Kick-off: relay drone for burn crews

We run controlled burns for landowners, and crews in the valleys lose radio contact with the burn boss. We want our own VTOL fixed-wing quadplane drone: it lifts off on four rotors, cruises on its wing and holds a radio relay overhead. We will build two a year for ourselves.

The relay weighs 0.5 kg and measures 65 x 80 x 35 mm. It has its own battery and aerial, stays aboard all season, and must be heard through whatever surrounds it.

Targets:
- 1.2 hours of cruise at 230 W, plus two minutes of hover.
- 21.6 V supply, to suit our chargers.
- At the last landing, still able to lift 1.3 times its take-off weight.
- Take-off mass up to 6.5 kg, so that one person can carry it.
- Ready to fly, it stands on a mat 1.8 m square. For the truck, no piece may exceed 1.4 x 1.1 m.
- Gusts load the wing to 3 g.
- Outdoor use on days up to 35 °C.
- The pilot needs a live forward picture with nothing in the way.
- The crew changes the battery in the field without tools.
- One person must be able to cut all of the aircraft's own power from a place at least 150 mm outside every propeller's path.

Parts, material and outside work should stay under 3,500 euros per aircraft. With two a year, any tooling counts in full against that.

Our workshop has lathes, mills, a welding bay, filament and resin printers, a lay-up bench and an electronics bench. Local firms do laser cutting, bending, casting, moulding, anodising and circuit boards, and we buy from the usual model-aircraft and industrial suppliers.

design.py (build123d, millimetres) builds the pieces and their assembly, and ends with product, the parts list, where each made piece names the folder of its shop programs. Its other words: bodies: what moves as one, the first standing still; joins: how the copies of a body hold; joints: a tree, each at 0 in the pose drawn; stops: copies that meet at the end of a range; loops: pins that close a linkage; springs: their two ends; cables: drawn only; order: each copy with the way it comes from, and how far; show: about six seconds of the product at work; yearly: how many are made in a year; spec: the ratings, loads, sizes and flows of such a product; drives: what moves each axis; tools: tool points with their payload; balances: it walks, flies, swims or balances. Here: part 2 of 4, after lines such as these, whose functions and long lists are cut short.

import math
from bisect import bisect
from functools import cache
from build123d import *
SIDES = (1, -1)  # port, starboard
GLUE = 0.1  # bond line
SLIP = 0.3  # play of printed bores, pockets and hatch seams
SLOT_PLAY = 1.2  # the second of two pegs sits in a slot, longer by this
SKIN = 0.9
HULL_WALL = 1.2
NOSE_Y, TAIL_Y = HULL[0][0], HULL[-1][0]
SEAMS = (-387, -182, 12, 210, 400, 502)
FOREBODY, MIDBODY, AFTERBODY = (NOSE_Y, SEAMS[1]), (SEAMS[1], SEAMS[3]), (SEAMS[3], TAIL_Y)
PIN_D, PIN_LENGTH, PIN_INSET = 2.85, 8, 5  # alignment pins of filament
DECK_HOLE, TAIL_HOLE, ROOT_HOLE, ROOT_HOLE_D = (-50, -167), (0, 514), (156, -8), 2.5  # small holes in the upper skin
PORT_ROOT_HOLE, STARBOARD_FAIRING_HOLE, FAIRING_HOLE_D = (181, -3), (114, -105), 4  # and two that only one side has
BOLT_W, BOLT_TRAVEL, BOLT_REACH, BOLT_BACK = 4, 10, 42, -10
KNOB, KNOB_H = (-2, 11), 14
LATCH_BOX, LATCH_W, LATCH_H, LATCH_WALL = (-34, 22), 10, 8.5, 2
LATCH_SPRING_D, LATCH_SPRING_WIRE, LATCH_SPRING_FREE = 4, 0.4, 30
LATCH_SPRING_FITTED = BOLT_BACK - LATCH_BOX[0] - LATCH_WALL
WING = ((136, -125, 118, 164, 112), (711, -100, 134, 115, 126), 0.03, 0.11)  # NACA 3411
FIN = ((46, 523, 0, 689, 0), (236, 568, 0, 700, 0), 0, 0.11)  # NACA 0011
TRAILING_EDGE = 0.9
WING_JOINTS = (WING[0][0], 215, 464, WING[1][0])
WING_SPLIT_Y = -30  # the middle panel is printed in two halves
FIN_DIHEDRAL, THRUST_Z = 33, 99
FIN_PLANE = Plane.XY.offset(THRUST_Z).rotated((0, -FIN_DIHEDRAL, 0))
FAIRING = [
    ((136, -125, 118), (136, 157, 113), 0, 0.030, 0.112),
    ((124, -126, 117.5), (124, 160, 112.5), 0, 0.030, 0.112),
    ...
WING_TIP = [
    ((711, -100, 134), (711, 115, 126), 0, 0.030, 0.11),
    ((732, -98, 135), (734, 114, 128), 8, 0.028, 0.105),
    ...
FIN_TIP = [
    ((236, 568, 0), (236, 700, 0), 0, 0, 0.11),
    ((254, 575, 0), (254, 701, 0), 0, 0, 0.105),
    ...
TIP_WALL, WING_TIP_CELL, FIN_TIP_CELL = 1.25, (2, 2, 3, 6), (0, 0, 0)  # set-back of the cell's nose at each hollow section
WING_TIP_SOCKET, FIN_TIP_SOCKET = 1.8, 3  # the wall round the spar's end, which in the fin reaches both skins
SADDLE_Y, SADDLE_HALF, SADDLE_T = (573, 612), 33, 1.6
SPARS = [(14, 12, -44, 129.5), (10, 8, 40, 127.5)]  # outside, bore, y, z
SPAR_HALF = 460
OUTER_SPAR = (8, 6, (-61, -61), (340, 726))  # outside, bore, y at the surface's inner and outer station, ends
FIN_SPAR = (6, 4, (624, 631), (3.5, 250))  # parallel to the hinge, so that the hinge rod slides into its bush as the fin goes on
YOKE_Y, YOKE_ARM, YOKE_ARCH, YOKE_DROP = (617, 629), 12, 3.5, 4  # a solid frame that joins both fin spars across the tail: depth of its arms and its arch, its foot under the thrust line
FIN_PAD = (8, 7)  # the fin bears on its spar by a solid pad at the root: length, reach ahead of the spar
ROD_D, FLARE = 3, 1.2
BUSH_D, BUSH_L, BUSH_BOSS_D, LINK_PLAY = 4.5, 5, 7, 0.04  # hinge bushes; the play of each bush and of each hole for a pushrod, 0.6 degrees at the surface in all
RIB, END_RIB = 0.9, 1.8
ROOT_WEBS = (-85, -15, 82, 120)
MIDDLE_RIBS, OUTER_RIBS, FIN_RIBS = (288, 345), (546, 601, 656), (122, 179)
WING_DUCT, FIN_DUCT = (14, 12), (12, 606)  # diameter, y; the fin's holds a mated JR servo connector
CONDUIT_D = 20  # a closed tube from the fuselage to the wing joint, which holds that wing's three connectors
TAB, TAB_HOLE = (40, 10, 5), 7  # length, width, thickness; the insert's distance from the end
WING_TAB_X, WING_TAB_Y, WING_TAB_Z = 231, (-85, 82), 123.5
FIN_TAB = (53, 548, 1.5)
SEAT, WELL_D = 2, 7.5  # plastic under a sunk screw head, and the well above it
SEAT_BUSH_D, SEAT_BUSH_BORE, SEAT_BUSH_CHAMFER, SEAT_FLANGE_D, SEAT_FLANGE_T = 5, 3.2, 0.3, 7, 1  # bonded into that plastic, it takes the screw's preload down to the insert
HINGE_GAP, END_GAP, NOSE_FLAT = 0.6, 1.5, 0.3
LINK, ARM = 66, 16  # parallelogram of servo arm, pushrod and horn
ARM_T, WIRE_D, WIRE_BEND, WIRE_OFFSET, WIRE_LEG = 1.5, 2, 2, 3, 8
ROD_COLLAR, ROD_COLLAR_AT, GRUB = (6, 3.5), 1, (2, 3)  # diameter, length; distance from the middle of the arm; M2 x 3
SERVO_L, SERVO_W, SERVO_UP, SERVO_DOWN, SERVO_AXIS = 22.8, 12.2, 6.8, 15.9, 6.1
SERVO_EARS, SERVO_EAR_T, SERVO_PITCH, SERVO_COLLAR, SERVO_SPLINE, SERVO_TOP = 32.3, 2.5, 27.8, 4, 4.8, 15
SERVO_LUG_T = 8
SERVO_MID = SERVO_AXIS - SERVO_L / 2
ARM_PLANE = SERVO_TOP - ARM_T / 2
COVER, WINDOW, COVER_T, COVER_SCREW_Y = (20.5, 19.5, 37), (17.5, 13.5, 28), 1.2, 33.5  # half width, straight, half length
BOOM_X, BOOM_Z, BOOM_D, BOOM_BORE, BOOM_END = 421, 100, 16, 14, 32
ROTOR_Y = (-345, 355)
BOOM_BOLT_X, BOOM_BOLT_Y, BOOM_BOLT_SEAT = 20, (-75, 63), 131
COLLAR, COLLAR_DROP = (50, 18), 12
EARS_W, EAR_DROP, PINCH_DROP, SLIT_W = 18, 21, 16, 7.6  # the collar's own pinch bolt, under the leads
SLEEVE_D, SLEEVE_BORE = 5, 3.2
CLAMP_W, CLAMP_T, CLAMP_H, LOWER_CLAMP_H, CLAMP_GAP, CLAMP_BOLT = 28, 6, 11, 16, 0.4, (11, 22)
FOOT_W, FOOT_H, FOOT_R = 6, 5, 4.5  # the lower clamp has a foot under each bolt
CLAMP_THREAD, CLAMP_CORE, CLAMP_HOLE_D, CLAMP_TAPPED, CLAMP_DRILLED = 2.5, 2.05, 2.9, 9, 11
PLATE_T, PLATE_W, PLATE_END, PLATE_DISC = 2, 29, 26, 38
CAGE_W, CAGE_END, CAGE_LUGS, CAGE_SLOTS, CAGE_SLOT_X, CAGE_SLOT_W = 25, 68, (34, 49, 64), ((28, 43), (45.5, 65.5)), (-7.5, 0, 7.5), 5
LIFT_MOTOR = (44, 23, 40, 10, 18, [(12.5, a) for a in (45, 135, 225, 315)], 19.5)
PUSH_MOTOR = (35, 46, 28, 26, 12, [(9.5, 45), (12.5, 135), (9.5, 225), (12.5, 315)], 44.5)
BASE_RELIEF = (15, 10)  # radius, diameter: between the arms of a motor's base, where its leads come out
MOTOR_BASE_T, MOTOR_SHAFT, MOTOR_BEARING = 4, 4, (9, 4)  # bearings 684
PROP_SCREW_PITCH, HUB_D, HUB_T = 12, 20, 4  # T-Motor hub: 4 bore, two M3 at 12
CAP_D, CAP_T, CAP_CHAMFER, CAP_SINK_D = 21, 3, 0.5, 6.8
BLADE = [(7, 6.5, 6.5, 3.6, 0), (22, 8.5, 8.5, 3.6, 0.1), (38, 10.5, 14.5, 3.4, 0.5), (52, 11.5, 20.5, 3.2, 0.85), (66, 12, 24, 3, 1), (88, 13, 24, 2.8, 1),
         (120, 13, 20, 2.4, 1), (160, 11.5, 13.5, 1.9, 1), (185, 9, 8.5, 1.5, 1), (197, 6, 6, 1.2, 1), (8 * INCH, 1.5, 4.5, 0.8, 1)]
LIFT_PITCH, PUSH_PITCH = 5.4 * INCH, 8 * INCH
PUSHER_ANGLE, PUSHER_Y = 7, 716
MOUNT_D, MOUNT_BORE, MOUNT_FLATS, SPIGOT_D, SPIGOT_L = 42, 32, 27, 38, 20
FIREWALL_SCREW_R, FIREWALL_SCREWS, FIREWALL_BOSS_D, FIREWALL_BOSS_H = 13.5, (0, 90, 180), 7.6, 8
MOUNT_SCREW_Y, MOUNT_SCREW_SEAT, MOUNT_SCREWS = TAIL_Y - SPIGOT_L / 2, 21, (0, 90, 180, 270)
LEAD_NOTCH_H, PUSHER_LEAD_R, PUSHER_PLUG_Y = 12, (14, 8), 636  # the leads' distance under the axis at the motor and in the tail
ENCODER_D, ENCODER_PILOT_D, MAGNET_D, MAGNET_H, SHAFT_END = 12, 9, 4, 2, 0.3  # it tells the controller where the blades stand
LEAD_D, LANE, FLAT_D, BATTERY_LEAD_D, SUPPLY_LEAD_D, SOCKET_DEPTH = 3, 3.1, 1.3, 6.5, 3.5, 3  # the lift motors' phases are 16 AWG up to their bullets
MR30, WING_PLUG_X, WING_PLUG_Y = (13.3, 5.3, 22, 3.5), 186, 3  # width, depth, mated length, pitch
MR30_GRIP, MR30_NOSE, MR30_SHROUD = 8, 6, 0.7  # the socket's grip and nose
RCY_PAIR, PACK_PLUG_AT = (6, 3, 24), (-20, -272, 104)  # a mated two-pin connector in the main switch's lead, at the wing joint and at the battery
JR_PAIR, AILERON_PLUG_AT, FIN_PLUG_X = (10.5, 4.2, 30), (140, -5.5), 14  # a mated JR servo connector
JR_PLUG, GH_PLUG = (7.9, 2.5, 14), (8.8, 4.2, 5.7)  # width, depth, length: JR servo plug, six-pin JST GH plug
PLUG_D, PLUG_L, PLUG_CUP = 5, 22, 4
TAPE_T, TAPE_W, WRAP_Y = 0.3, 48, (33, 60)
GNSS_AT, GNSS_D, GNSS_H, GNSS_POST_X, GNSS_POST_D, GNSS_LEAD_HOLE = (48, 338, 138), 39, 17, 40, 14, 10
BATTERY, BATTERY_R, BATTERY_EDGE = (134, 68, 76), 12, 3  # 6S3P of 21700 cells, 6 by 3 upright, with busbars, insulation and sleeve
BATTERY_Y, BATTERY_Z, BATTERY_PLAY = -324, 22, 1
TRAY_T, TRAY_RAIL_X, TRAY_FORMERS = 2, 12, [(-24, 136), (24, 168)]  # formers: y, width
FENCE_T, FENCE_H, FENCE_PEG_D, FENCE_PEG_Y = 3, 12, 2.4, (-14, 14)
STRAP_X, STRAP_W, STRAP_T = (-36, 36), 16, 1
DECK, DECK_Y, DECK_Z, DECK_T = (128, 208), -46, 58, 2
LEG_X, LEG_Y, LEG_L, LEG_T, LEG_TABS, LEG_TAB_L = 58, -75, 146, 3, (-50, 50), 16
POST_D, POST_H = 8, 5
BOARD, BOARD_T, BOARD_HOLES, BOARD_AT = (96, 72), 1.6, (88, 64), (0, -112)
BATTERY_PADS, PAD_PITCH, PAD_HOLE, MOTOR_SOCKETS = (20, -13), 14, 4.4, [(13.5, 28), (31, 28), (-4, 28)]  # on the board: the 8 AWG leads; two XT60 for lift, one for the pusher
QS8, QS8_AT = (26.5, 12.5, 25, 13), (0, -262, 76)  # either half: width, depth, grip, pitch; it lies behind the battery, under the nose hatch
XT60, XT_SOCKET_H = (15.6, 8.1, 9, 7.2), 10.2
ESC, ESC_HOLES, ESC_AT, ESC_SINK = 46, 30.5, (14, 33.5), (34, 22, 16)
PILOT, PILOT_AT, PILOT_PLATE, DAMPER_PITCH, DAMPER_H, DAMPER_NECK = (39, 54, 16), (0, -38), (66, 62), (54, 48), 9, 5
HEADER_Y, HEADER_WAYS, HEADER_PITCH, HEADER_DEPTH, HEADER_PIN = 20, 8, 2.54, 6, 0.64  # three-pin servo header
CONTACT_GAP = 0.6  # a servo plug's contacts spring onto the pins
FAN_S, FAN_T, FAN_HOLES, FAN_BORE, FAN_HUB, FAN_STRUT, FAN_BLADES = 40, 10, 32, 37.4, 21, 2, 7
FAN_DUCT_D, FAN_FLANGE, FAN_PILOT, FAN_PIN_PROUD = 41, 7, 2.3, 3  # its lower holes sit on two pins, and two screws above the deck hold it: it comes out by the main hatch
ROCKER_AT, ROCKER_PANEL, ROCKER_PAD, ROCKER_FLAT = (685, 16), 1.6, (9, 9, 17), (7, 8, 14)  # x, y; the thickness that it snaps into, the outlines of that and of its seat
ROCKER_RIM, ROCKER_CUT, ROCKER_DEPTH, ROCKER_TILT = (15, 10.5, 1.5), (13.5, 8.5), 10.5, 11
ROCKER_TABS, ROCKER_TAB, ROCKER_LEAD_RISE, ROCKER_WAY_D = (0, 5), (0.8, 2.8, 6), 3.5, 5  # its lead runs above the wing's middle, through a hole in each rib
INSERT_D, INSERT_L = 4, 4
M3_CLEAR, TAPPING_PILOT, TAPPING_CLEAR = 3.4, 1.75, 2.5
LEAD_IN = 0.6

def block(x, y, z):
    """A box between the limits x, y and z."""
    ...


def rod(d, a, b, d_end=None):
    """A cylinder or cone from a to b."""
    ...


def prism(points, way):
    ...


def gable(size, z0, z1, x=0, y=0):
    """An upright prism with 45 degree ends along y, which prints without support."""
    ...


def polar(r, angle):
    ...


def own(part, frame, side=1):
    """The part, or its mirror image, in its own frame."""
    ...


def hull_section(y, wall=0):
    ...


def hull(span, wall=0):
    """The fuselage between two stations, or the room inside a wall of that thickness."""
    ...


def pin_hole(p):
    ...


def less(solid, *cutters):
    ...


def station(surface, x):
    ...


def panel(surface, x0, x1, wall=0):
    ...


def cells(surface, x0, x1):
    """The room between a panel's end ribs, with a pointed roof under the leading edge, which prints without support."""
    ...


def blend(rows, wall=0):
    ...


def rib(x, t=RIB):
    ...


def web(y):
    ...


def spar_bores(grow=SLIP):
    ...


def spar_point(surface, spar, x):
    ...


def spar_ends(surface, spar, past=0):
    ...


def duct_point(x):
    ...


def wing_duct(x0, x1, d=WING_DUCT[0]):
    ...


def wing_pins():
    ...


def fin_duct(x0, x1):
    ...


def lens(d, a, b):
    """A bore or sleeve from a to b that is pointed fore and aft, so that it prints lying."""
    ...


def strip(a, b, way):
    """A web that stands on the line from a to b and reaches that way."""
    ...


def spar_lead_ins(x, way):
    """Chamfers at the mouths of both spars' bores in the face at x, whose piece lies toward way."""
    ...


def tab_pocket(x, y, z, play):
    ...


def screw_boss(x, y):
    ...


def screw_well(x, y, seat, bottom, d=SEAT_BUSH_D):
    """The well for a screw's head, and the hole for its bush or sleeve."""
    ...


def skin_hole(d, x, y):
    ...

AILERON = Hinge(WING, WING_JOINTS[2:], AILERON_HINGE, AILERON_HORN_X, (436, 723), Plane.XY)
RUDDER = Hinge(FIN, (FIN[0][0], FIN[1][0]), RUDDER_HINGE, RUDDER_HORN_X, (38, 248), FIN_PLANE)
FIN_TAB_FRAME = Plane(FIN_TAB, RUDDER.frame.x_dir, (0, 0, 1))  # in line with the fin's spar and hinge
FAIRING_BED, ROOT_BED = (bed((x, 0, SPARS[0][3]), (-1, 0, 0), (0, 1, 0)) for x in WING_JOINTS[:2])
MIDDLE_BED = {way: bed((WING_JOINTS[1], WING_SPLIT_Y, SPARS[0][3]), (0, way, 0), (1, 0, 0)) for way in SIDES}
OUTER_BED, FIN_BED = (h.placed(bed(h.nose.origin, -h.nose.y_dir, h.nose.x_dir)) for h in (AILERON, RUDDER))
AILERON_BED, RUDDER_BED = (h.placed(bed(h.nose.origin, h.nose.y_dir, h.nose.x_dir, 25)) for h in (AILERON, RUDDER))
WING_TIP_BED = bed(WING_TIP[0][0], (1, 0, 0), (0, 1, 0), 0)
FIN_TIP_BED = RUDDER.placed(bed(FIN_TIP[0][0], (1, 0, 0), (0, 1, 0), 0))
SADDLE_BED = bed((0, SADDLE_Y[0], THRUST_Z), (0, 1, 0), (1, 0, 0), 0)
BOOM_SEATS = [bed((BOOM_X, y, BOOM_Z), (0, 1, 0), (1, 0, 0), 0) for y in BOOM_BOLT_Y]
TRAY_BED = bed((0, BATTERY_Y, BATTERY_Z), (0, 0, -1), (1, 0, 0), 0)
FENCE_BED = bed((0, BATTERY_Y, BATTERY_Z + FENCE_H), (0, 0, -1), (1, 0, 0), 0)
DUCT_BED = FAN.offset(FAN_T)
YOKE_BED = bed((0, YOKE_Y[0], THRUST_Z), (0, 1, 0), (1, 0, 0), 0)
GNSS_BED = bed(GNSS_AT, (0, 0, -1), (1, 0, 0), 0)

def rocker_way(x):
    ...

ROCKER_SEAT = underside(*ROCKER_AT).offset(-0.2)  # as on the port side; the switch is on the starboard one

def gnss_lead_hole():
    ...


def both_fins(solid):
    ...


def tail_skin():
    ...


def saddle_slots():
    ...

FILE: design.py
def make_fin_yoke():
    """A V that takes both fin spars from the middle of the tail out to its wall, tied across by an arch. The pusher's leads pass under it, its encoder's through it."""
    def vee(side):
        """All that lies above the lower (-1) or the upper (1) edges of both arms."""
        z = THRUST_Z + side * YOKE_ARM / 2 / math.cos(math.radians(FIN_DIHEDRAL))
        x, rise = polar(60, FIN_DIHEDRAL)
        return prism([(u, YOKE_Y[0] + side, v) for u, v in ((0, z), (x, z + rise), (-x, z + rise))], (0, YOKE_Y[1] - YOKE_Y[0] - 2 * side, 0))

    with BuildPart() as yoke:
        add(Solid.make_loft([hull_section(y, HULL_WALL + GLUE) for y in YOKE_Y], ruled=True))
        add(vee(-1), mode=Mode.INTERSECT)
        add(block((-50, 50), (SEAMS[5], TAIL_Y), (0, THRUST_Z - YOKE_DROP)), mode=Mode.SUBTRACT)
        window = Face(hull_section(YOKE_Y[1], HULL_WALL + YOKE_ARCH)) & vee(1).moved(Pos(0, 2, 0))
        add(Solid.extrude(window.face(), (0, YOKE_Y[0] - YOKE_Y[1] - 1, 0)), mode=Mode.SUBTRACT)
        add(both_fins(rod(FIN_SPAR[0] + 2 * GLUE, *spar_ends(FIN, FIN_SPAR, 0.5))), mode=Mode.SUBTRACT)
    return own(yoke.part, YOKE_BED)


def make_tail_saddle():
    with BuildPart() as saddle:
        add(block((-SADDLE_HALF, SADDLE_HALF), SADDLE_Y, (THRUST_Z + 20, THRUST_Z + 45)))
        add(tail_skin().moved(Pos(0, 0, SADDLE_T)), mode=Mode.INTERSECT)
        add(tail_skin().moved(Pos(0, 0, GLUE)), mode=Mode.SUBTRACT)
        add(saddle_slots(), mode=Mode.SUBTRACT)
    return own(saddle.part, SADDLE_BED)


def make_pusher_mount():
    length, spigot = PUSHER_Y - PLATE_T - TAIL_Y, SPIGOT_D / 2
    with BuildPart() as mount:
        with BuildSketch(Plane.XZ):
            Polygon((MOUNT_BORE / 2, 0), (PUSH_MOTOR[0] / 2, 0), (MOUNT_D / 2, length), (spigot, length), (spigot, length + SPIGOT_L - 0.6), (spigot - 0.6, length + SPIGOT_L),
                    (MOUNT_BORE / 2, length + SPIGOT_L), align=None)
        revolve(axis=Axis.Z)
        with BuildSketch(Plane.XY.offset(length)):
            Circle(MOUNT_BORE / 2 + 0.5)
            Rectangle(MOUNT_FLATS, MOUNT_FLATS, mode=Mode.SUBTRACT)
        extrude(amount=SPIGOT_L)  # thickens the wall for the four inserts
        with Locations((0, 0, length)):
            Cone(MOUNT_BORE / 2, MOUNT_FLATS / 2 - 1, 4, align=ON_BASE, mode=Mode.SUBTRACT)
        with BuildSketch():
            with Locations([Location((*polar(FIREWALL_SCREW_R, a), 0), a) for a in FIREWALL_SCREWS]):
                Circle(FIREWALL_BOSS_D / 2)
                Rectangle(MOUNT_BORE / 2 + 0.5 - FIREWALL_SCREW_R, FIREWALL_BOSS_D - 0.4, align=(Align.MIN, Align.CENTER))
                Circle(INSERT_D / 2, mode=Mode.SUBTRACT)
        extrude(amount=FIREWALL_BOSS_H)  # bosses for the firewall's inserts
        r, w = BASE_RELIEF[0], BASE_RELIEF[1] / 2
        notch = [(-w, -1), (w, -1), (w, LEAD_NOTCH_H - w), (0, LEAD_NOTCH_H), (-w, LEAD_NOTCH_H - w)]
        add(prism([(x, w - r, z) for x, z in notch], (0, -r, 0)), mode=Mode.SUBTRACT)  # under the motor's relief: its leads go through with their bullets on
        with Locations((0, 0, length + SPIGOT_L / 2)), PolarLocations(spigot, len(MOUNT_SCREWS)):
            Cylinder(INSERT_D / 2, spigot, rotation=(0, 90, 0), mode=Mode.SUBTRACT)
    return mount.part


def make_firewall():
    r, w = BASE_RELIEF
    with BuildPart() as firewall:
        with BuildSketch():
            Circle(PUSH_MOTOR[0] / 2)
            with Locations((0, -r - w / 2)):
                SlotCenterToCenter(w, w, rotation=90, mode=Mode.SUBTRACT)  # the motor's leads
            Circle(ENCODER_PILOT_D / 2 + GLUE, mode=Mode.SUBTRACT)
            with Locations([polar(r, -a) for r, a in PUSH_MOTOR[5]] + [polar(FIREWALL_SCREW_R, a) for a in FIREWALL_SCREWS]):
                Circle(M3_CLEAR / 2, mode=Mode.SUBTRACT)  # the motor's four M3 on a cross of 19 by 25, and its own three
        extrude(amount=PLATE_T)
    return firewall.part


# ---------------------------------------------------------------- wings and fins
def upright_room(room, *duct):
    """Cells of a panel that is printed on its end: sleeves round the spars and the conduit, and webs along the span."""
    return less(room, *spar_bores(SLIP + 2 * SKIN), wing_duct(*duct, CONDUIT_D + 2 * SKIN), *(web(y) for y in (*ROOT_WEBS, WING_DUCT[1], *(spar[2] for spar in SPARS))))


@cache
def fairing():
    duct = (60, WING_JOINTS[0] + 1)
    with BuildPart() as fairing:
        add(blend(FAIRING))
        add(upright_room(blend(FAIRING, SKIN) & block((72, WING_JOINTS[0] - END_RIB), (-200, 200), (0, 200)), *duct), mode=Mode.SUBTRACT)
        add(hull(MIDBODY, -GLUE), mode=Mode.SUBTRACT)
        add([*spar_bores(), wing_duct(*duct, CONDUIT_D)], mode=Mode.SUBTRACT)
    return fairing.part


@cache
def root_panel():
    x0, x1 = WING_JOINTS[:2]
    blocks = [block((WING_TAB_X + TAB_HOLE - TAB[0] - 2, x1), (y - TAB[1] / 2 - 1.6, y + TAB[1] / 2 + 1.6), (WING_TAB_Z - TAB[2] - 1.8, WING_TAB_Z + 1.6)) for y in WING_TAB_Y]
    with BuildPart() as root:
        add(panel(WING, x0, x1))
        add(less(upright_room(panel(WING, x0 - 1, x1 - END_RIB, SKIN), x0 - 2, x1 + 1), *blocks), mode=Mode.SUBTRACT)
        add([*spar_bores(), wing_duct(x0 - 2, x1 + 1, CONDUIT_D), *(tab_pocket(WING_TAB_X, y, WING_TAB_Z, GLUE) for y in WING_TAB_Y)], mode=Mode.SUBTRACT)
        add(skin_hole(ROOT_HOLE_D, *ROOT_HOLE), mode=Mode.SUBTRACT)
    return root.part


LEAD_EXIT_X = BOOM_X - BOOM_BOLT_X - 14


@cache
def middle_panel(way):
    """The half of the panel that carries the boom ahead of (-1) or behind (1) its seam."""
    x0, x1 = WING_JOINTS[1:3]
    tab_y, bolt_y = WING_TAB_Y[way > 0], BOOM_BOLT_Y[way > 0]
    bolts = [BOOM_X + s * BOOM_BOLT_X for s in SIDES]
    ribs = [*(rib(x) for x in (WING_TAB_X, *MIDDLE_RIBS)), *(rib(x, END_RIB) for x in bolts), screw_boss(WING_TAB_X, tab_y), *(screw_boss(x, bolt_y) for x in bolts)]
    ribs += [block((p.X - 3.5, p.X + 3.5), (p.Y - 6, p.Y + 6), (p.Z - 3.5, p.Z + 3.5)) for p in wing_pins()]
    # Each spar runs in a sleeve, which is printed on a web: the front ones from the seam, the rear one from the lower skin
    d, _, y, z = SPARS[way > 0]
    spars = [(d + SLIP, Vector(x0 - 1, y, z), Vector(SPAR_HALF + 1, y, z))] + [(OUTER_SPAR[0] + SLIP, *spar_ends(WING, OUTER_SPAR, 0.5))] * (way < 0)
    for d, a, b in spars:
        past = (b - a).normalized() * 4
        foot = Vector(0, -way * ((d / 2 + SKIN) * math.sqrt(2) - 0.5), 0)
        reach = Vector(0, -25, -25) if way > 0 else Vector(0, 8, 0)
        ribs += [lens(d + 2 * SKIN, a - past, b + past), strip(a - past + foot, b + past + foot, reach)]
    with BuildPart() as half:
        add(panel(WING, x0, x1) & block((0, 800), (WING_SPLIT_Y, way * 300), (0, 200)))
        add(less(cells(WING, x0, x1) & block((0, 800), (WING_SPLIT_Y + way * SKIN, way * 300), (0, 200)), *ribs), mode=Mode.SUBTRACT)
        cuts = [*(lens(*spar) for spar in spars), spar_lead_ins(x0, 1)[way > 0], tab_pocket(WING_TAB_X, tab_y, WING_TAB_Z, SLIP), *screw_well(WING_TAB_X, tab_y, WING_TAB_Z + SEAT, WING_TAB_Z - 1)]
        cuts += [cut for x in bolts for cut in screw_well(x, bolt_y, BOOM_BOLT_SEAT, BOOM_Z, SLEEVE_D)]
        cuts += [pin_hole(p) for p in wing_pins()]
        if way > 0:
            cuts += [wing_duct(x0 - 1, x1 + 1), AILERON.bore(ROD_D + SLIP), gable((7, 4, 9), BOOM_Z, duct_point(LEAD_EXIT_X).Z - 2, LEAD_EXIT_X, WING_DUCT[1])]
        for cut in cuts:
            add(cut, mode=Mode.SUBTRACT)
    return half.part


def hinged_panel(hinge, ribs, cuts):
    """The fixed panel ahead of a control surface: ribbed cells, a flat rear web, and a servo bay in the underside."""
    x0, x1 = hinge.span
    ahead = lambda gap: block((-50, 400), (-400, -gap), (-50, 50)).moved(hinge.nose.location)
    bay = hinge.bay.location
    flange = gable((COVER[0] + 2, COVER[1] + 1, COVER[2] + 3), -6, 2).moved(bay)
    bosses = [rod(18.6, (0, s * COVER_SCREW_Y, -2), (0, s * COVER_SCREW_Y, 5), 4.6).moved(bay) for s in SIDES]
    with BuildPart() as fixed:
        add(panel(hinge.surface, x0, x1) & ahead(HINGE_GAP))
        chamfer(fixed.faces().filter_by(Plane.YZ).sort_by(Axis.X)[0].edges().sort_by(SortBy.LENGTH)[-2:], 0.5)
        add(less(cells(hinge.surface, x0, x1) & ahead(HINGE_GAP + SKIN), *ribs, flange, *bosses), mode=Mode.SUBTRACT)
        add(gable([v + SLIP for v in COVER], -8, 0).moved(bay), mode=Mode.SUBTRACT)
        add(gable(WINDOW, -1, 8).moved(bay), mode=Mode.SUBTRACT)
        add([rod(TAPPING_PILOT, (0, s * COVER_SCREW_Y, -1), (0, s * COVER_SCREW_Y, 7)).moved(bay) for s in SIDES], mode=Mode.SUBTRACT)
        for cut in cuts:
            add(cut, mode=Mode.SUBTRACT)
    return fixed.part


def outer_panel(pads=(), cuts=()):
    x = WING_JOINTS[2]
    return hinged_panel(AILERON, [*(rib(x) for x in OUTER_RIBS), *pads], [rod(OUTER_SPAR[0] + SLIP, *spar_ends(WING, OUTER_SPAR, 0.5)), wing_duct(x - 1, x + 5), *cuts])


@cache
def fin():
    x, y, z = FIN_TAB
    ribs = [*(rib(x) for x in FIN_RIBS), prism([(40, 500, -50), (x + 7, 500, -50), (x + 7, y + 7, -50), (40, y + x - 26, -50)], (0, 0, 100))]  # solid round the tab
    ribs.append(block((40, FIN[0][0] + FIN_PAD[0]), (FIN_SPAR[2][0] - FIN_PAD[1], TAIL_Y), (-50, 50)))
    cuts = [rod(FIN_SPAR[0] + SLIP, *spar_ends(FIN, FIN_SPAR, 0.5)), fin_duct(40, x), tab_pocket(0, 0, 0, SLIP).moved(FIN_TAB_FRAME.location), *screw_well(x, y, z + SEAT, z - 1)]
    return hinged_panel(RUDDER, ribs, cuts).moved(FIN_PLANE.location)


def tip(rows, setbacks, hinge, spar, wall):
    """A tip with a blind socket for the hinge rod, and a flared one for the spar."""
    x = rows[0][0][0]
    floor, mouth = spar_ends(hinge.surface, spar, 0.5)[1], spar_point(hinge.surface, spar, x - 1)
    sockets = [rod(spar[0] + 2 * wall, *spar_ends(hinge.surface, spar, 2)), hinge.bore(ROD_D + 3, 2)]
    cell = [(Vector(lead) + (Vector(trail) - lead).normalized() * back, trail, *rest) for (lead, trail, *rest), back in zip(rows, setbacks)]
    with BuildPart() as tip:
        add(blend(rows))
        add(less(blend(cell, TIP_WALL), rib(x, 2 * END_RIB), *sockets), mode=Mode.SUBTRACT)
        add([rod(spar[0] + SLIP, floor, mouth, spar[0] + SLIP + FLARE), hinge.bore(ROD_D + 2 * GLUE)], mode=Mode.SUBTRACT)
    return tip.part.moved(hinge.plane.location)


@cache
def wing_tip():
    return tip(WING_TIP, WING_TIP_CELL, AILERON, OUTER_SPAR, WING_TIP_SOCKET)


@cache
def fin_tip():
    return tip(FIN_TIP, FIN_TIP_CELL, RUDDER, FIN_SPAR, FIN_TIP_SOCKET)


HORN_FOOT, HORN_TOP, HORN_SHANK, CELL_TIP = (5, 18), 0.3, 7, 0.5


@cache
def control_surface(hinge):
    """A hollow, ribbed wedge with a round nose about the hinge rod, a seat for a bush in each end, and a slot for its horn."""
    def section(end, inset, wall):
        r, x = hinge.radii[end] - wall, hinge.ends[end] + inset * (1 - 2 * end)
        trail = hinge.frame.to_local_coords(Vector(station(hinge.surface, hinge.span[end])[1]))
        chord, aft = math.hypot(trail.Y, trail.Z), math.atan2(trail.Z, trail.Y)
        half = TRAILING_EDGE / 2
        if wall:
            chord, half = chord * (r - CELL_TIP) / (r + wall - half), CELL_TIP
        lean = math.acos((r - half) / chord)
        at = lambda radius, angle: Vector(x, radius * math.cos(aft + angle), radius * math.sin(aft + angle))
        points = [at(r, lean), at(r, math.pi), at(r, -lean), at(chord, -half / chord), at(chord, half / chord)]
        return Wire([Edge.make_three_point_arc(*points[:3]), *(Edge.make_line(points[k], points[(k + 1) % 5]) for k in (2, 3, 4))])

    x0, x1 = hinge.ends
    nose = (hinge.frame.location.inverse() * hinge.nose.location)
    ribs = [rib(0, ARM_T + 4), *(rib(x1 * k / 3, END_RIB) for k in (1, 2)), block((-50, 400), (-20, NOSE_FLAT + SKIN), (-20, 20)).moved(nose)]
    ribs += [block((x - 2, x + BUSH_L + 2), (-20, BUSH_BOSS_D / 2 + 1), (-20, 20)) for x in hinge.bushes()[1:]]
    with BuildPart() as surface:
        add(Solid.make_loft([section(end, END_GAP, 0) for end in (0, 1)], ruled=True))
        add(less(Solid.make_loft([section(end, END_GAP + END_RIB, SKIN) for end in (0, 1)], ruled=True), *ribs), mode=Mode.SUBTRACT)
        for x, way in ((x0, 1), (x1, -1)):
            add(rod(BUSH_BOSS_D, (x + way * SLIP, 0, 0), (x + way * (END_GAP + 1), 0, 0)))  # thrust bosses
            add(rod(BUSH_D + 2 * GLUE, (x, 0, 0), (x + way * (SLIP + BUSH_L), 0, 0)), mode=Mode.SUBTRACT)
        add(block((-50, 400), (-20, NOSE_FLAT), (-20, 20)).moved(nose), mode=Mode.SUBTRACT)  # a flat to print on
        add(rod(ROD_D + SLIP, (x0 - 1, 0, 0), (x1 + 1, 0, 0)), mode=Mode.SUBTRACT)
        add(block((-ARM_T / 2 - GLUE, ARM_T / 2 + GLUE), (HORN_FOOT[0] - SLIP, HORN_FOOT[1] + SLIP), (-20, HORN_TOP)), mode=Mode.SUBTRACT)
    return surface.part.moved(hinge.placed(hinge.frame).location)


@cache
def boom_collar(end):
    """A slit collar that seats on the wing's underside. Its pinch bolt holds the boom as it is set and shuts the leads in; epoxy in the bore keeps it from creeping round."""
    (w, length), y = COLLAR, BOOM_BOLT_Y[end]
    with BuildPart() as collar:
        with BuildSketch(Plane((BOOM_X, y, BOOM_Z), (1, 0, 0), (0, -1, 0))):
            with Locations((0, 22 - COLLAR_DROP)):
                RectangleRounded(w, 44, 1)
            RectangleRounded(EARS_W, 2 * EAR_DROP, 1)
            Circle(BOOM_D / 2 + GLUE, mode=Mode.SUBTRACT)
            with Locations((0, -EAR_DROP)):
                Rectangle(SLIT_W, 2 * EAR_DROP, mode=Mode.SUBTRACT)  # the motor leads are laid in from below, with their plugs on
        extrude(amount=length / 2, both=True)
        with Locations([(BOOM_X + s * BOOM_BOLT_X, y, BOOM_Z) for s in SIDES]):
            Cylinder((SLEEVE_D + SLIP) / 2, 80, mode=Mode.SUBTRACT)
        with Locations((BOOM_X, y, BOOM_Z - PINCH_DROP)):
            Cylinder(M3_CLEAR / 2, EARS_W, rotation=(0, 90, 0), mode=Mode.SUBTRACT)
        add(panel(WING, *WING_JOINTS[1:3]), mode=Mode.SUBTRACT)
    return collar.part


def make_port_fairing():
    return own(fairing(), FAIRING_BED)  # a piece of its own, since the fuselage with it would not fit the printer

def make_starboard_fairing():
    return own(fairing() - skin_hole(FAIRING_HOLE_D, *STARBOARD_FAIRING_HOLE), FAIRING_BED, -1)


def make_port_root_panel():
    return own(root_panel() - skin_hole(ROOT_HOLE_D, *PORT_ROOT_HOLE), ROOT_BED)


def make_starboard_root_panel():
    return own(root_panel(), ROOT_BED, -1)


def make_port_middle_front():
    return own(middle_panel(-1), MIDDLE_BED[-1])


def make_starboard_middle_front():
    return own(middle_panel(-1), MIDDLE_BED[-1], -1)


def make_port_middle_rear():
    return own(middle_panel(1), MIDDLE_BED[1])


def make_starboard_middle_rear():
    return own(middle_panel(1), MIDDLE_BED[1], -1)


def make_port_outer_panel():
    return own(outer_panel(), OUTER_BED)


def make_starboard_outer_panel():
    """It has a flat seat and a cut-out for the main switch, and a way for its lead."""
    seat, (length, width) = ROCKER_SEAT.location * Rot(0, 0, 90), ROCKER_CUT
    pad = gable(ROCKER_PAD, -ROCKER_PANEL, 2).moved(seat)
    cuts = [gable(ROCKER_FLAT, 0, 2).moved(seat), block((-width / 2, width / 2), (-length / 2, length / 2), (-3, 1)).moved(seat),  # cut-out 13.5 x 8.5
            rod(ROCKER_WAY_D, rocker_way(OUTER_RIBS[0] - 2), rocker_way(OUTER_RIBS[-1] + 2))]
    return own(outer_panel([pad], cuts), OUTER_BED, -1)


def make_port_wing_tip():
    return own(wing_tip(), WING_TIP_BED)


def make_starboard_wing_tip():
    return own(wing_tip(), WING_TIP_BED, -1)


def make_port_aileron():
    return own(control_surface(AILERON), AILERON_BED)


def make_starboard_aileron():
    return own(control_surface(AILERON), AILERON_BED, -1)


def make_port_fin():
    return own(fin(), FIN_BED)


def make_starboard_fin():
    return own(fin(), FIN_BED, -1)


def make_port_fin_tip():
    return own(fin_tip(), FIN_TIP_BED)


def make_starboard_fin_tip():
    return own(fin_tip(), FIN_TIP_BED, -1)


def make_port_ruddervator():
    return own(control_surface(RUDDER), RUDDER_BED)


def make_starboard_ruddervator():
    return own(control_surface(RUDDER), RUDDER_BED, -1)


def make_port_front_collar():
    return own(boom_collar(0), BOOM_SEATS[0])


def make_starboard_front_collar():
    return own(boom_collar(0), BOOM_SEATS[0], -1)


def make_port_rear_collar():
    return own(boom_collar(1), BOOM_SEATS[1])


def make_starboard_rear_collar():
    return own(boom_collar(1), BOOM_SEATS[1], -1)


# ---------------------------------------------------------------- small made pieces
ON_BASE = (Align.CENTER, Align.CENTER, Align.MIN)
UNDER = (Align.CENTER, Align.CENTER, Align.MAX)


def clamp_outline(height):
    with BuildSketch() as outline:
        with Locations((0, (height + CLAMP_GAP) / 2)):
            RectangleRounded(CLAMP_W, height - CLAMP_GAP, 1)
        Circle(BOOM_D / 2, mode=Mode.SUBTRACT)
    return outline.sketch


def make_upper_clamp():
    with BuildPart() as clamp:
        extrude(clamp_outline(CLAMP_H), amount=CLAMP_T / 2, both=True)
        with Locations([(s * CLAMP_BOLT[0], 0, 0) for s in SIDES]):
            Cylinder(CLAMP_HOLE_D / 2, 3 * CLAMP_H, rotation=(90, 0, 0), mode=Mode.SUBTRACT)
    return clamp.part


def make_lower_clamp():
    with BuildPart() as clamp:
        with BuildSketch():
            add(clamp_outline(LOWER_CLAMP_H))
            with Locations((0, LOWER_CLAMP_H)):
                RectangleRounded(CLAMP_W - 2 * FOOT_W, 2 * FOOT_H, FOOT_R, mode=Mode.SUBTRACT)
        extrude(amount=CLAMP_T / 2, both=True)
        with Locations([Plane((s * CLAMP_BOLT[0], CLAMP_GAP, 0), z_dir=(0, -1, 0)) for s in SIDES]):
            CounterBoreHole(CLAMP_CORE / 2, CLAMP_THREAD / 2, CLAMP_TAPPED, CLAMP_DRILLED)
    return clamp.part


SLEEVE_L = (BOOM_BOLT_SEAT - BOOM_Z + COLLAR_DROP) / 2


def make_boom_sleeve():
    return tube(SLEEVE_D, SLEEVE_BORE, SLEEVE_L)


def make_screw_bush():
    with BuildPart() as bush:
        Cylinder(SEAT_BUSH_D / 2, SEAT, align=ON_BASE)
        with Locations((0, 0, SEAT)):
            Cylinder(SEAT_FLANGE_D / 2, SEAT_FLANGE_T, align=ON_BASE)
        chamfer(bush.edges().sort_by(Axis.Z)[0], SEAT_BUSH_CHAMFER)
        Hole(SEAT_BUSH_BORE / 2)
    return bush.part


def make_motor_plate():
    with BuildPart() as plate:
        with BuildSketch():
            RectangleRounded(PLATE_W, 2 * PLATE_END, 3)
            Circle(PLATE_DISC / 2)
            with Locations((0, CAGE_END / 2)):
                Rectangle(CAGE_W, CAGE_END)
            with Locations([(0, y) for y in CAGE_LUGS]):
                RectangleRounded(CAGE_W + 6, 8, 2)
            for y0, y1 in CAGE_SLOTS:
                with Locations([(x, (y0 + y1) / 2) for x in CAGE_SLOT_X]):
                    RectangleRounded(CAGE_SLOT_W, y1 - y0, 1, mode=Mode.SUBTRACT)
            Circle(5, mode=Mode.SUBTRACT)  # clears the shaft's end
            with Locations([polar(r, a) for r, a in LIFT_MOTOR[5]]):
                Circle(M3_CLEAR / 2, mode=Mode.SUBTRACT)  # four M3 on a 25 circle
            with GridLocations(2 * CLAMP_BOLT[0], 2 * CLAMP_BOLT[1], 2, 2):
                Circle(CLAMP_HOLE_D / 2, mode=Mode.SUBTRACT)
        extrude(amount=PLATE_T)
    return plate.part


def make_propeller_cap():
    with BuildPart() as cap:
        Cylinder(CAP_D / 2, CAP_T, align=ON_BASE)
        chamfer(cap.edges().sort_by(Axis.Z)[-1], CAP_CHAMFER)
        with Locations([(s * PROP_SCREW_PITCH / 2, 0, CAP_T) for s in SIDES]):
            CounterSinkHole(M3_CLEAR / 2, CAP_SINK_D / 2, counter_sink_angle=90)
    return cap.part


def make_joiner_tab():
    length, width, thick = TAB
    with BuildPart() as tab:
        with Locations((TAB_HOLE - length / 2, 0, 0)):
            Box(length, width, thick, align=UNDER)
        chamfer(tab.faces().sort_by(Axis.X)[-1].edges(), 1)
        Hole(INSERT_D / 2)
    return tab.part


def make_servo_cover():
    with BuildPart() as cover:
        add(gable(COVER, -COVER_T, 0))
        lug = SERVO_EARS / 2 - SERVO_L / 2 - SLIP
        with Locations([(-SERVO_LUG_T / 2, s * (SERVO_EARS - lug) / 2, 0) for s in SIDES]):
            Box(SERVO_LUG_T, lug, SERVO_W - 2, align=ON_BASE)
        with Locations([(0, s * SERVO_PITCH / 2, SERVO_W / 2) for s in SIDES]):
            Cylinder(TAPPING_PILOT / 2, 3 * SERVO_LUG_T, rotation=(0, 90, 0), mode=Mode.SUBTRACT)
        with Locations((ARM_PLANE, 0, 0)):
            Box(ARM_T + 1.5, 2 * ARM + 2, 3 * COVER_T, mode=Mode.SUBTRACT)  # the arm swings here
        with Locations([(0, s * COVER_SCREW_Y, 0) for s in SIDES]):
            Hole(TAPPING_CLEAR / 2)
    return cover.part


def make_horn():
    """Its hole is drilled and reamed after printing."""
    front, rear = HORN_FOOT
    with BuildPart() as horn:
        with BuildSketch():
            Polygon((-HORN_TOP, front), (HORN_SHANK, front), (ARM - 2, -2.2), (ARM + 2, 2.2), (HORN_SHANK, rear), (-HORN_TOP, rear), align=None)
            with Locations((ARM, 0)):
                Circle(3)
                Circle((WIRE_D + LINK_PLAY) / 2, mode=Mode.SUBTRACT)
        extrude(amount=ARM_T / 2, both=True)
    return horn.part


def make_pushrod():
    """Steel wire with a leg at each end, which goes in from the side."""
    x, foot = LINK / 2, WIRE_OFFSET - WIRE_LEG
    with BuildPart() as pushrod:
        with BuildLine(Plane.XZ) as path:
            FilletPolyline((-x, foot), (-x, WIRE_OFFSET), (x, WIRE_OFFSET), (x, foot), radius=WIRE_BEND)
        with BuildSketch(Plane.XY.offset(foot)):
            with Locations((-x, 0)):
                Circle(WIRE_D / 2)
        sweep(path=path.line)
    return pushrod.part


BOLT_DEPTH, PIN_DEPTH = LATCH_H - LATCH_WALL, 5


def make_latch_bolt():
    shoulder = LATCH_BOX[1] - LATCH_WALL
    with BuildPart() as bolt:
        with BuildSketch(Plane.XZ):
            Polygon((BOLT_BACK, -0.2), (BOLT_BACK, 0.1 - BOLT_DEPTH), (shoulder, 0.1 - BOLT_DEPTH), (shoulder, -PIN_DEPTH), (BOLT_REACH - 2, -PIN_DEPTH), (BOLT_REACH, 2 - PIN_DEPTH), (BOLT_REACH, -1), (BOLT_REACH - 1.5, -0.2),
                    (KNOB[1], -0.2), (KNOB[1], KNOB_H - 3), (KNOB[1] - 3, KNOB_H), (KNOB[0] + 3, KNOB_H), (KNOB[0], KNOB_H - 3), (KNOB[0], -0.2), align=None)
        extrude(amount=BOLT_W / 2, both=True)
    return bolt.part


def make_latch_housing():
    x0, x1 = LATCH_BOX
    with BuildPart() as housing:
        with Locations(((x0 + x1) / 2, 0, 0)):
            Box(x1 - x0, LATCH_W, LATCH_H, align=UNDER)
            Box(x1 - x0 - 2 * LATCH_WALL, BOLT_W + 2 * SLIP, BOLT_DEPTH, align=UNDER, mode=Mode.SUBTRACT)
        with Locations((x1, 0, 0)):
            Box(3 * LATCH_WALL, BOLT_W + 2 * SLIP, PIN_DEPTH + 0.2, align=UNDER, mode=Mode.SUBTRACT)
    return housing.part


def make_latch_spring():
    return tube(LATCH_SPRING_D, LATCH_SPRING_D - 2 * LATCH_SPRING_WIRE, LATCH_SPRING_FITTED)


FENCE = (BATTERY[0] + 2 * (BATTERY_PLAY + FENCE_T), BATTERY[1] + 2 * (BATTERY_PLAY + FENCE_T), BATTERY_R + BATTERY_PLAY + FENCE_T)
FENCE_PEGS = [(s * (FENCE[0] - FENCE_T) / 2, BATTERY_Y + y) for s, y in zip(SIDES, FENCE_PEG_Y)]
STRAP_SLOTS = [(x, s * (BATTERY[1] + STRAP_T) / 2) for s in SIDES for x in STRAP_X]


def make_battery_tray():
    with BuildPart() as tray:
        with BuildSketch(Plane.XY.offset(BATTERY_Z)):
            with Locations((0, BATTERY_Y)):
                RectangleRounded(FENCE[0] + 4, FENCE[1] + 2, FENCE[2] + 2)
                with Locations(STRAP_SLOTS):
                    Rectangle(STRAP_W + 2, STRAP_T + 1, mode=Mode.SUBTRACT)
            with Locations(FENCE_PEGS[0]):
                Circle((FENCE_PEG_D + SLIP) / 2, mode=Mode.SUBTRACT)
            with Locations(FENCE_PEGS[1]):
                SlotOverall(FENCE_PEG_D + SLIP + SLOT_PLAY, FENCE_PEG_D + SLIP, mode=Mode.SUBTRACT)
        extrude(amount=-TRAY_T)
        with Locations([(s * TRAY_RAIL_X, BATTERY_Y, BATTERY_Z - TRAY_T) for s in SIDES]):
            Box(3, BATTERY[1], BATTERY_Z, align=UNDER)
        for y, width in TRAY_FORMERS:
            with Locations((0, BATTERY_Y + y, BATTERY_Z)):
                Box(width, 2.4, BATTERY_Z, align=UNDER)  # carries the battery's weight out to the bilges
            with Locations([(x, BATTERY_Y + y, BATTERY_Z - TRAY_T) for x in (0, *STRAP_X)]):
                Box(STRAP_W + 2, 3, BATTERY_Z, align=UNDER, mode=Mode.SUBTRACT)  # ways for the camera's lead and the straps
        add(hull(FOREBODY, HULL_WALL + GLUE), mode=Mode.INTERSECT)
    return own(tray.part, TRAY_BED)


def make_battery_fence():
    """It stops the pack on all four sides, at the place where the aircraft balances."""
    with BuildPart() as fence:
        with BuildSketch(Plane((0, BATTERY_Y, BATTERY_Z))):
            RectangleRounded(*FENCE)
            RectangleRounded(FENCE[0] - 2 * FENCE_T, FENCE[1] - 2 * FENCE_T, FENCE[2] - FENCE_T, mode=Mode.SUBTRACT)
        extrude(amount=FENCE_H)
        chamfer(fence.faces().sort_by(Axis.Z)[-1].inner_wires()[0].edges(), LEAD_IN)
        with Locations([(x, BATTERY_Y + y, BATTERY_Z) for x, y in STRAP_SLOTS]):
            Box(STRAP_W + 2, STRAP_T + 1, FENCE_H, align=ON_BASE, mode=Mode.SUBTRACT)
        with Locations([(x, y, BATTERY_Z) for x, y in FENCE_PEGS]):
            Cylinder(FENCE_PEG_D / 2, TRAY_T - 0.2, align=UNDER)
    return own(fence.part, FENCE_BED)


FAN_SCREWS, FAN_PINS = ([(down * FAN_HOLES / 2, s * FAN_HOLES / 2) for s in SIDES] for down in (-1, 1))


def make_fan_duct():
    with BuildPart() as duct:
        with BuildSketch(DUCT_BED):
            RectangleRounded(FAN_DUCT_D, FAN_DUCT_D, 4)
            with Locations(FAN_SCREWS):
                Circle(FAN_PILOT / 2, mode=Mode.SUBTRACT)
        extrude(amount=FAN_FLANGE)
        add([rod(PIN_D + 2 * GLUE, (x, y, -1), (x, y, PIN_LENGTH - FAN_PIN_PROUD)).moved(DUCT_BED.location) for x, y in FAN_PINS], mode=Mode.SUBTRACT)
        with Locations(DUCT_BED):
            Cylinder(FAN_DUCT_D / 2 - 0.1, 40, align=ON_BASE)
            Cylinder(FAN_BORE / 2, 40, align=ON_BASE, mode=Mode.SUBTRACT)
        add(hull(MIDBODY, HULL_WALL + GLUE), mode=Mode.INTERSECT)
    return own(duct.part, DUCT_BED)


def grid(centre, pitch):
    return [(centre[0] + s * pitch[0] / 2, centre[1] + t * pitch[1] / 2) for s in SIDES for t in SIDES]


POSTS = grid(BOARD_AT, BOARD_HOLES) + grid(ESC_AT, (ESC_HOLES, ESC_HOLES))
DAMPERS = grid(PILOT_AT, DAMPER_PITCH)


def make_avionics_deck():
    with BuildPart() as deck:
        with BuildSketch():
            RectangleRounded(*DECK, 6)
            with Locations([(x, y - DECK_Y) for x, y in DAMPERS]):
                Circle(DAMPER_NECK / 2, mode=Mode.SUBTRACT)
            with Locations([(s * LEG_X, LEG_Y + y - DECK_Y) for s in SIDES for y in LEG_TABS]):
                Rectangle(LEG_T + 2 * GLUE, LEG_TAB_L + 2 * GLUE, mode=Mode.SUBTRACT)
            for (x, y), size in ((BOARD_AT, (72, 50)), (PILOT_AT, (36, 44)), (ESC_AT, (20, 20))):
                with Locations((x, y - DECK_Y)):
                    RectangleRounded(*size, 5, mode=Mode.SUBTRACT)  # air passes under the boards
        extrude(amount=-DECK_T)
        with Locations([(x, y - DECK_Y, 0) for x, y in POSTS]):
            Cylinder(POST_D / 2, POST_H, align=ON_BASE)
            with Locations((0, 0, POST_H)):
                Hole(INSERT_D / 2, INSERT_L + 1.5)
    return deck.part


def make_deck_leg():
    height = DECK_Z - DECK_T - HULL_WALL - GLUE
    with BuildPart() as leg:
        with BuildSketch():
            with Locations((0, -height / 2)):
                Rectangle(LEG_L, height)
                with GridLocations(46, 0, 3, 1):
                    RectangleRounded(39, height - 14, 6, mode=Mode.SUBTRACT)
            with Locations([(x, DECK_T / 2) for x in LEG_TABS]):
                Rectangle(LEG_TAB_L, DECK_T)
        extrude(amount=LEG_T / 2, both=True)
    return leg.part


def make_autopilot_plate():
    with BuildPart() as plate:
        with BuildSketch():
            RectangleRounded(*PILOT_PLATE, 6)
            with GridLocations(*DAMPER_PITCH, 2, 2):
                Circle(DAMPER_NECK / 2, mode=Mode.SUBTRACT)
        extrude(amount=DECK_T)
    return plate.part


def make_gnss_post():
    x, y, z = GNSS_AT
    with BuildPart() as post:
        with Locations(GNSS_AT):
            Cylinder(GNSS_D / 2 - 1, 2, align=UNDER)
        with Locations((GNSS_POST_X, y, z)):
            Cylinder(GNSS_POST_D / 2, 36, align=UNDER)
        add([hull(AFTERBODY, -GLUE), gnss_lead_hole()], mode=Mode.SUBTRACT)
    return own(post.part, GNSS_BED)


def make_power_board():
    with BuildPart() as board:
        with BuildSketch():
            Rectangle(*BOARD)
            with GridLocations(*BOARD_HOLES, 2, 2):
                Circle(1.6, mode=Mode.SUBTRACT)
            with Locations(BATTERY_PADS), GridLocations(PAD_PITCH, 0, 2, 1):
                Circle(PAD_HOLE / 2, mode=Mode.SUBTRACT)
        extrude(amount=BOARD_T)
    return board.part


# ---------------------------------------------------------------- bought parts
def tube(d, bore, length):
    with BuildPart() as tube:
        with BuildSketch():
            Circle(d / 2)
            if bore:
                Circle(bore / 2, mode=Mode.SUBTRACT)
        extrude(amount=length)
    return tube.part


def spar_tube(d, bore, length):
    with BuildPart() as spar:
        add(tube(d, bore, length))
        chamfer(spar.edges().filter_by(GeomType.CIRCLE).group_by(SortBy.RADIUS)[-1], LEAD_IN)
    return spar.part


def distance(ends):
    return (ends[1] - ends[0]).length


BOOM_LENGTH = ROTOR_Y[1] - ROTOR_Y[0] + 2 * BOOM_END


def make_main_spar():
    return spar_tube(*SPARS[0][:2], 2 * SPAR_HALF)


def make_rear_spar():
    return spar_tube(*SPARS[1][:2], 2 * SPAR_HALF)


def make_outer_spar():
    return spar_tube(*OUTER_SPAR[:2], distance(spar_ends(WING, OUTER_SPAR)))


def make_fin_spar():
    return spar_tube(*FIN_SPAR[:2], distance(spar_ends(FIN, FIN_SPAR)))


def make_aileron_rod():
    return tube(ROD_D, 0, distance(AILERON.rod))


def make_ruddervator_rod():
    return spar_tube(ROD_D, 0, distance(RUDDER.rod))


def make_hinge_bush():
    return tube(BUSH_D, ROD_D + LINK_PLAY, BUSH_L)


def make_boom():
    return tube(BOOM_D, BOOM_BORE, BOOM_LENGTH)


def make_alignment_pin():
    return tube(PIN_D, 0, PIN_LENGTH)


def make_magnet():
    return tube(MAGNET_D, 0, MAGNET_H)


def bearing_heights(motor):
    return 0.5, motor[1] - 4.6 - MOTOR_BEARING[1]


def motor_base(motor):
    d, height, _, _, _, holes, _ = motor
    with BuildPart() as base:
        with BuildSketch():
            Circle(min(d, 36) / 2)
            with Locations([polar(BASE_RELIEF[0], a + 45) for _, a in holes]):
                Circle(BASE_RELIEF[1] / 2, mode=Mode.SUBTRACT)
            with Locations([polar(r, a) for r, a in holes]):
                Circle(1.5, mode=Mode.SUBTRACT)
        extrude(amount=MOTOR_BASE_T)
        Cylinder(6.5, height - 4.6, align=ON_BASE)  # bearing tube
        Cylinder(MOTOR_BEARING[0] / 2 - 1, 3 * height, mode=Mode.SUBTRACT)
        with Locations((0, 0, -0.5), (0, 0, bearing_heights(motor)[1])):
            Cylinder(MOTOR_BEARING[0] / 2, MOTOR_BEARING[1] + 1, align=ON_BASE, mode=Mode.SUBTRACT)
    return base.part


def motor_stator(motor):
    _, height, d, stack, slots, _, top = motor
    middle = (MOTOR_BASE_T + top - 1) / 2
    with BuildPart() as stator:
        with BuildSketch(Plane.XY.offset(middle)):
            Circle(d / 2)
            with PolarLocations(d / 2, slots, 180 / slots):
                Rectangle(d / 2, 1.2, mode=Mode.SUBTRACT)
        extrude(amount=stack / 2, both=True)
        with BuildSketch(Plane.XY.offset(middle)):
            with PolarLocations(d * 0.36, slots):
                SlotOverall(d * 0.22, d * 1.4 / slots)  # coils
        extrude(amount=stack / 2 + 1.6, both=True)
        Cylinder(6.5, 3 * height, mode=Mode.SUBTRACT)
    return stator.part


def motor_bell(motor):
    d, height, stator, _, _, _, top = motor
    hub, rim, spoke = 8, stator / 2 + 0.8, d / 9
    with BuildPart() as bell:
        with BuildSketch(Plane.XY.offset(MOTOR_BASE_T + 0.5)):
            Circle(d / 2)
            Circle(stator / 2 + 0.3, mode=Mode.SUBTRACT)  # steel ring with its magnets
        extrude(amount=top - MOTOR_BASE_T - 0.5)
        chamfer(bell.edges().filter_by(GeomType.CIRCLE).group_by(Axis.Z)[-1].sort_by(SortBy.LENGTH)[-1], 0.6)
        with PolarLocations(0, 6):
            add(prism([(r, -spoke / 2, z) for r, z in ((hub, height - 1.5), (rim, top), (rim, top - 1.5), (hub, height - 3))], (0, spoke, 0)))
        with Locations((0, 0, height)):
            Cylinder(9, 4, align=UNDER)
            with Locations([(s * PROP_SCREW_PITCH / 2, 0) for s in SIDES]):
                Hole(1.5, 4)
        with Locations((0, 0, SHAFT_END)):
            Cylinder(MOTOR_SHAFT / 2, height + HUB_T - 0.5 - SHAFT_END, align=ON_BASE)
        if height > d:
            with Locations((0, 0, height - 11)), PolarLocations(d / 2, 12):
                Box(10, 4.5, 6, mode=Mode.SUBTRACT)  # fan slots
    return bell.part


def make_lift_motor_base():
    return motor_base(LIFT_MOTOR)


def make_lift_motor_stator():
    return motor_stator(LIFT_MOTOR)


def make_lift_motor_bell():
    return motor_bell(LIFT_MOTOR)


def make_pusher_motor_base():
    return motor_base(PUSH_MOTOR)


def make_pusher_motor_stator():
    return motor_stator(PUSH_MOTOR)


def make_pusher_motor_bell():
    return motor_bell(PUSH_MOTOR)


def make_motor_bearing():
    return tube(MOTOR_BEARING[0], MOTOR_SHAFT + 0.06, MOTOR_BEARING[1])


def propeller(pitch, sense, belly_first=False):
    """Two twisted blades that thrust toward +z when they turn in that sense about z."""
    def section(r, ahead, behind, thick, share):
        ahead, behind = (behind, ahead) if belly_first else (ahead, behind)
        rise = share * pitch / (2 * math.pi * r)
        points = []
        for k in range(-6, 7):
            u = 1 - math.cos(math.pi * k / 12)
            y = ahead - u * (ahead + behind)
            half = thick * 1.25 * math.sqrt(u) * (1 - u) + 0.2 * u
            points.append((r, sense * y, HUB_T / 2 + rise * y + share * thick * 1.6 * u * (1 - u) + math.copysign(half, k)))
        return Wire([Edge.make_spline([Vector(p) for p in points], parameters=list(range(13))), Edge.make_line(points[-1], points[0])])

    blade = Solid.make_loft([section(*row) for row in BLADE])
    with BuildPart() as propeller:
        Cylinder(HUB_D / 2, HUB_T, align=ON_BASE)
        add(blade)
        add(blade.rotate(Axis.Z, 180))
        Hole(MOTOR_SHAFT / 2 + 0.02)
        with Locations([(s * PROP_SCREW_PITCH / 2, 0) for s in SIDES]):
            Hole(1.6)
    return propeller.part


def make_propeller_cw():
    return propeller(LIFT_PITCH, -1)


def make_propeller_ccw():
    return propeller(LIFT_PITCH, 1)


def make_pusher_propeller():
    return propeller(PUSH_PITCH, 1, belly_first=True)


def make_servo_case():
    with BuildPart() as case:
        with Locations((SERVO_MID, 0, -SERVO_DOWN)):
            Box(SERVO_L, SERVO_W, SERVO_UP + SERVO_DOWN, align=ON_BASE)
        with BuildSketch():
            with Locations((SERVO_MID, 0)):
                RectangleRounded(SERVO_EARS, SERVO_W, 1)
                with GridLocations(SERVO_PITCH, 0, 2, 1):
                    Circle(1.2, mode=Mode.SUBTRACT)
        extrude(amount=SERVO_EAR_T)
        with BuildSketch(Plane.XY.offset(SERVO_UP)):
            Circle(5.8)
            with Locations((-6.6, 0)):
                Circle(2.8)
        extrude(amount=SERVO_COLLAR)
        with Locations((0, 0, SERVO_UP + SERVO_COLLAR)):
            Hole(SERVO_SPLINE / 2 + 0.05, 5)
    return case.part


def make_servo_output():
    with BuildPart() as output:
        with Locations((0, 0, SERVO_TOP - 1.2)):
            Cylinder(SERVO_SPLINE / 2, 7.9, align=UNDER)
    return output.part


def make_servo_arm():
    with BuildPart() as arm:
        with BuildSketch(Plane.XY.offset(SERVO_TOP)):
            Polygon((0, -2.8), (ARM, -2.5), (ARM, 2.5), (0, 2.8), align=None)
            with Locations((ARM, 0)):
                Circle(2.5)
                Circle((WIRE_D + LINK_PLAY) / 2, mode=Mode.SUBTRACT)  # reamed for the pushrod
            with Locations([(ARM - 3.5 * k, 0) for k in (1, 2)]):
                Circle(0.75, mode=Mode.SUBTRACT)
        extrude(amount=-ARM_T)
        with Locations((0, 0, SERVO_TOP)):
            Cylinder(3.6, 3.7, align=UNDER)
            Cylinder(1.8, 1, align=ON_BASE)  # head of the arm's screw
        with Locations((0, 0, SERVO_TOP - 1.2)):
            Cylinder(SERVO_SPLINE / 2, 3, align=UNDER, mode=Mode.SUBTRACT)
    return arm.part


def make_pushrod_collar():
    d, length = ROD_COLLAR
    with BuildPart() as collar:
        add(tube(d, WIRE_D + 0.04, length))
        add(rod(GRUB[0], (0, 0, length / 2), (d, 0, length / 2)), mode=Mode.SUBTRACT)
    return collar.part


def make_grub_screw():
    d, length = GRUB
    with BuildPart() as screw:
        Cylinder(d / 2, length, align=UNDER)
        chamfer(screw.edges().sort_by(Axis.Z)[0], 0.25)
        with BuildSketch():
            RegularPolygon(0.45, 6, major_radius=False)
        extrude(amount=-1.2, mode=Mode.SUBTRACT)
    return screw.part


def bullet_plug(lead_d):
    with BuildPart() as plug:
        Cylinder(PLUG_D / 2, PLUG_L, align=ON_BASE)
        chamfer(plug.edges().filter_by(GeomType.CIRCLE), 1)
        with Locations((0, 0, 0), (0, 0, PLUG_L)):
            Cylinder(lead_d / 2 + 0.1, 2 * PLUG_CUP, mode=Mode.SUBTRACT)  # solder cups
    return plug.part


def make_bullet_plug():
    return bullet_plug(LEAD_D)


def make_pusher_plug():
    return bullet_plug(SUPPLY_LEAD_D)


def make_wing_socket():
    """The female half of an Amass MR30; its contacts are left out."""
    width, depth, _, pitch = MR30
    with BuildPart() as socket:
        for inset, length in ((0, MR30_GRIP), (MR30_SHROUD + 0.05, MR30_GRIP + MR30_NOSE)):
            with BuildSketch():
                SlotOverall(width - 2 * inset, depth - 2 * inset)
            extrude(amount=length)
        with GridLocations(pitch, 0, 3, 1):
            Cylinder(LEAD_D / 2 + 0.1, 2 * PLUG_CUP, mode=Mode.SUBTRACT)  # solder cups
    return socket.part


def make_wing_plug():
    """The male half, as it sits on the female one."""
    width, depth, length, pitch = MR30
    with BuildPart() as plug:
        with BuildSketch(Plane.XY.offset(MR30_GRIP)):
            SlotOverall(width, depth)
        extrude(amount=length - MR30_GRIP)
        with BuildSketch(Plane.XY.offset(MR30_GRIP)):
            SlotOverall(width - 2 * MR30_SHROUD, depth - 2 * MR30_SHROUD)
        extrude(amount=MR30_NOSE + 0.2, mode=Mode.SUBTRACT)
        with Locations((0, 0, length)), GridLocations(pitch, 0, 3, 1):
            Cylinder(LEAD_D / 2 + 0.1, 2 * PLUG_CUP, mode=Mode.SUBTRACT)  # solder cups
    return plug.part


def flat_plug(size, cups):
    """A servo connector, keyed by two chamfers, with a slot for a three-core lead at these heights."""
    with BuildPart() as plug:
        Box(*size, align=ON_BASE)
        chamfer(plug.edges().filter_by(Axis.Z).group_by(Axis.Y)[-1], 0.6)
        with Locations([(0, 0, z) for z in cups]):
            Box(3 * FLAT_D + 0.2, FLAT_D + 0.2, 2 * PLUG_CUP, mode=Mode.SUBTRACT)
    return plug.part


def make_servo_plug():
    with BuildPart() as plug:
        add(flat_plug(JR_PLUG, [JR_PLUG[2]]))
        with GridLocations(HEADER_PITCH, 0, 3, 1):
            Box(CONTACT_GAP, CONTACT_GAP, HEADER_DEPTH + 0.5, align=ON_BASE, mode=Mode.SUBTRACT)
    return plug.part


def make_servo_connector():
    return flat_plug(JR_PAIR, [0, JR_PAIR[2]])


def make_switch_connector():
    return flat_plug(RCY_PAIR, [0, RCY_PAIR[2]])


def make_signal_plug():
    with BuildPart() as plug:
        Box(*GH_PLUG, align=ON_BASE)
        with Locations((0, 0, GH_PLUG[2])):
            Hole(1.6, PLUG_CUP)
    return plug.part


def xt_plug(size, lead_d):
    """The grip of an XT60 or QS8 plug, keyed by two chamfers; what is inside its socket is left out."""
    width, depth, grip, pitch = size
    with BuildPart() as plug:
        Box(width, depth, grip, align=ON_BASE)
        chamfer(plug.edges().filter_by(Axis.Z).group_by(Axis.X)[-1], depth / 3)
        with Locations([(s * pitch / 2, 0, grip) for s in SIDES]):
            Hole(lead_d / 2 + 0.1, PLUG_CUP)
    return plug.part


def make_battery_connector():
    """A mated pair of QS8-S: the plug on the battery's leads, the socket on the power board's."""
    with BuildPart() as pair:
        add(xt_plug(QS8, BATTERY_LEAD_D))
        mirror(about=Plane.XY)
    return pair.part


def make_controller_plug():
    return xt_plug(XT60, SUPPLY_LEAD_D)


def band(circles, width):
    """Tape drawn tight round some circles (x, y, radius), given anticlockwise."""
    def outline(grow):
        ways = []
        for (x0, y0, r0), (x1, y1, r1) in zip(circles, circles[1:] + circles[:1]):
            ways.append(math.atan2(y1 - y0, x1 - x0) - math.acos((r0 - r1) / math.hypot(x1 - x0, y1 - y0)))
        arcs = []
        for k, (x, y, r) in enumerate(circles):
            a, turn = ways[k - 1], (ways[k] - ways[k - 1]) % math.tau
            arcs.append([Vector(x + (r + grow) * math.cos(a + turn * t), y + (r + grow) * math.sin(a + turn * t)) for t in (0, 0.5, 1)])
        return Wire([e for k, arc in enumerate(arcs) for e in (Edge.make_three_point_arc(*arc), Edge.make_line(arc[2], arcs[(k + 1) % len(arcs)][0]))])

    with BuildPart() as band:
        extrude(Face(outline(TAPE_T), [outline(0)]), amount=width / 2, both=True)
    return band.part


LEAD_DROP = (BOOM_D + LEAD_D) / 2 + 0.1

def make_boom_tape():
    return band([(0, 0, BOOM_D / 2), *((s * LEAD_D, -LEAD_DROP, LEAD_D / 2 + 0.2) for s in (-1, 1))], TAPE_W)
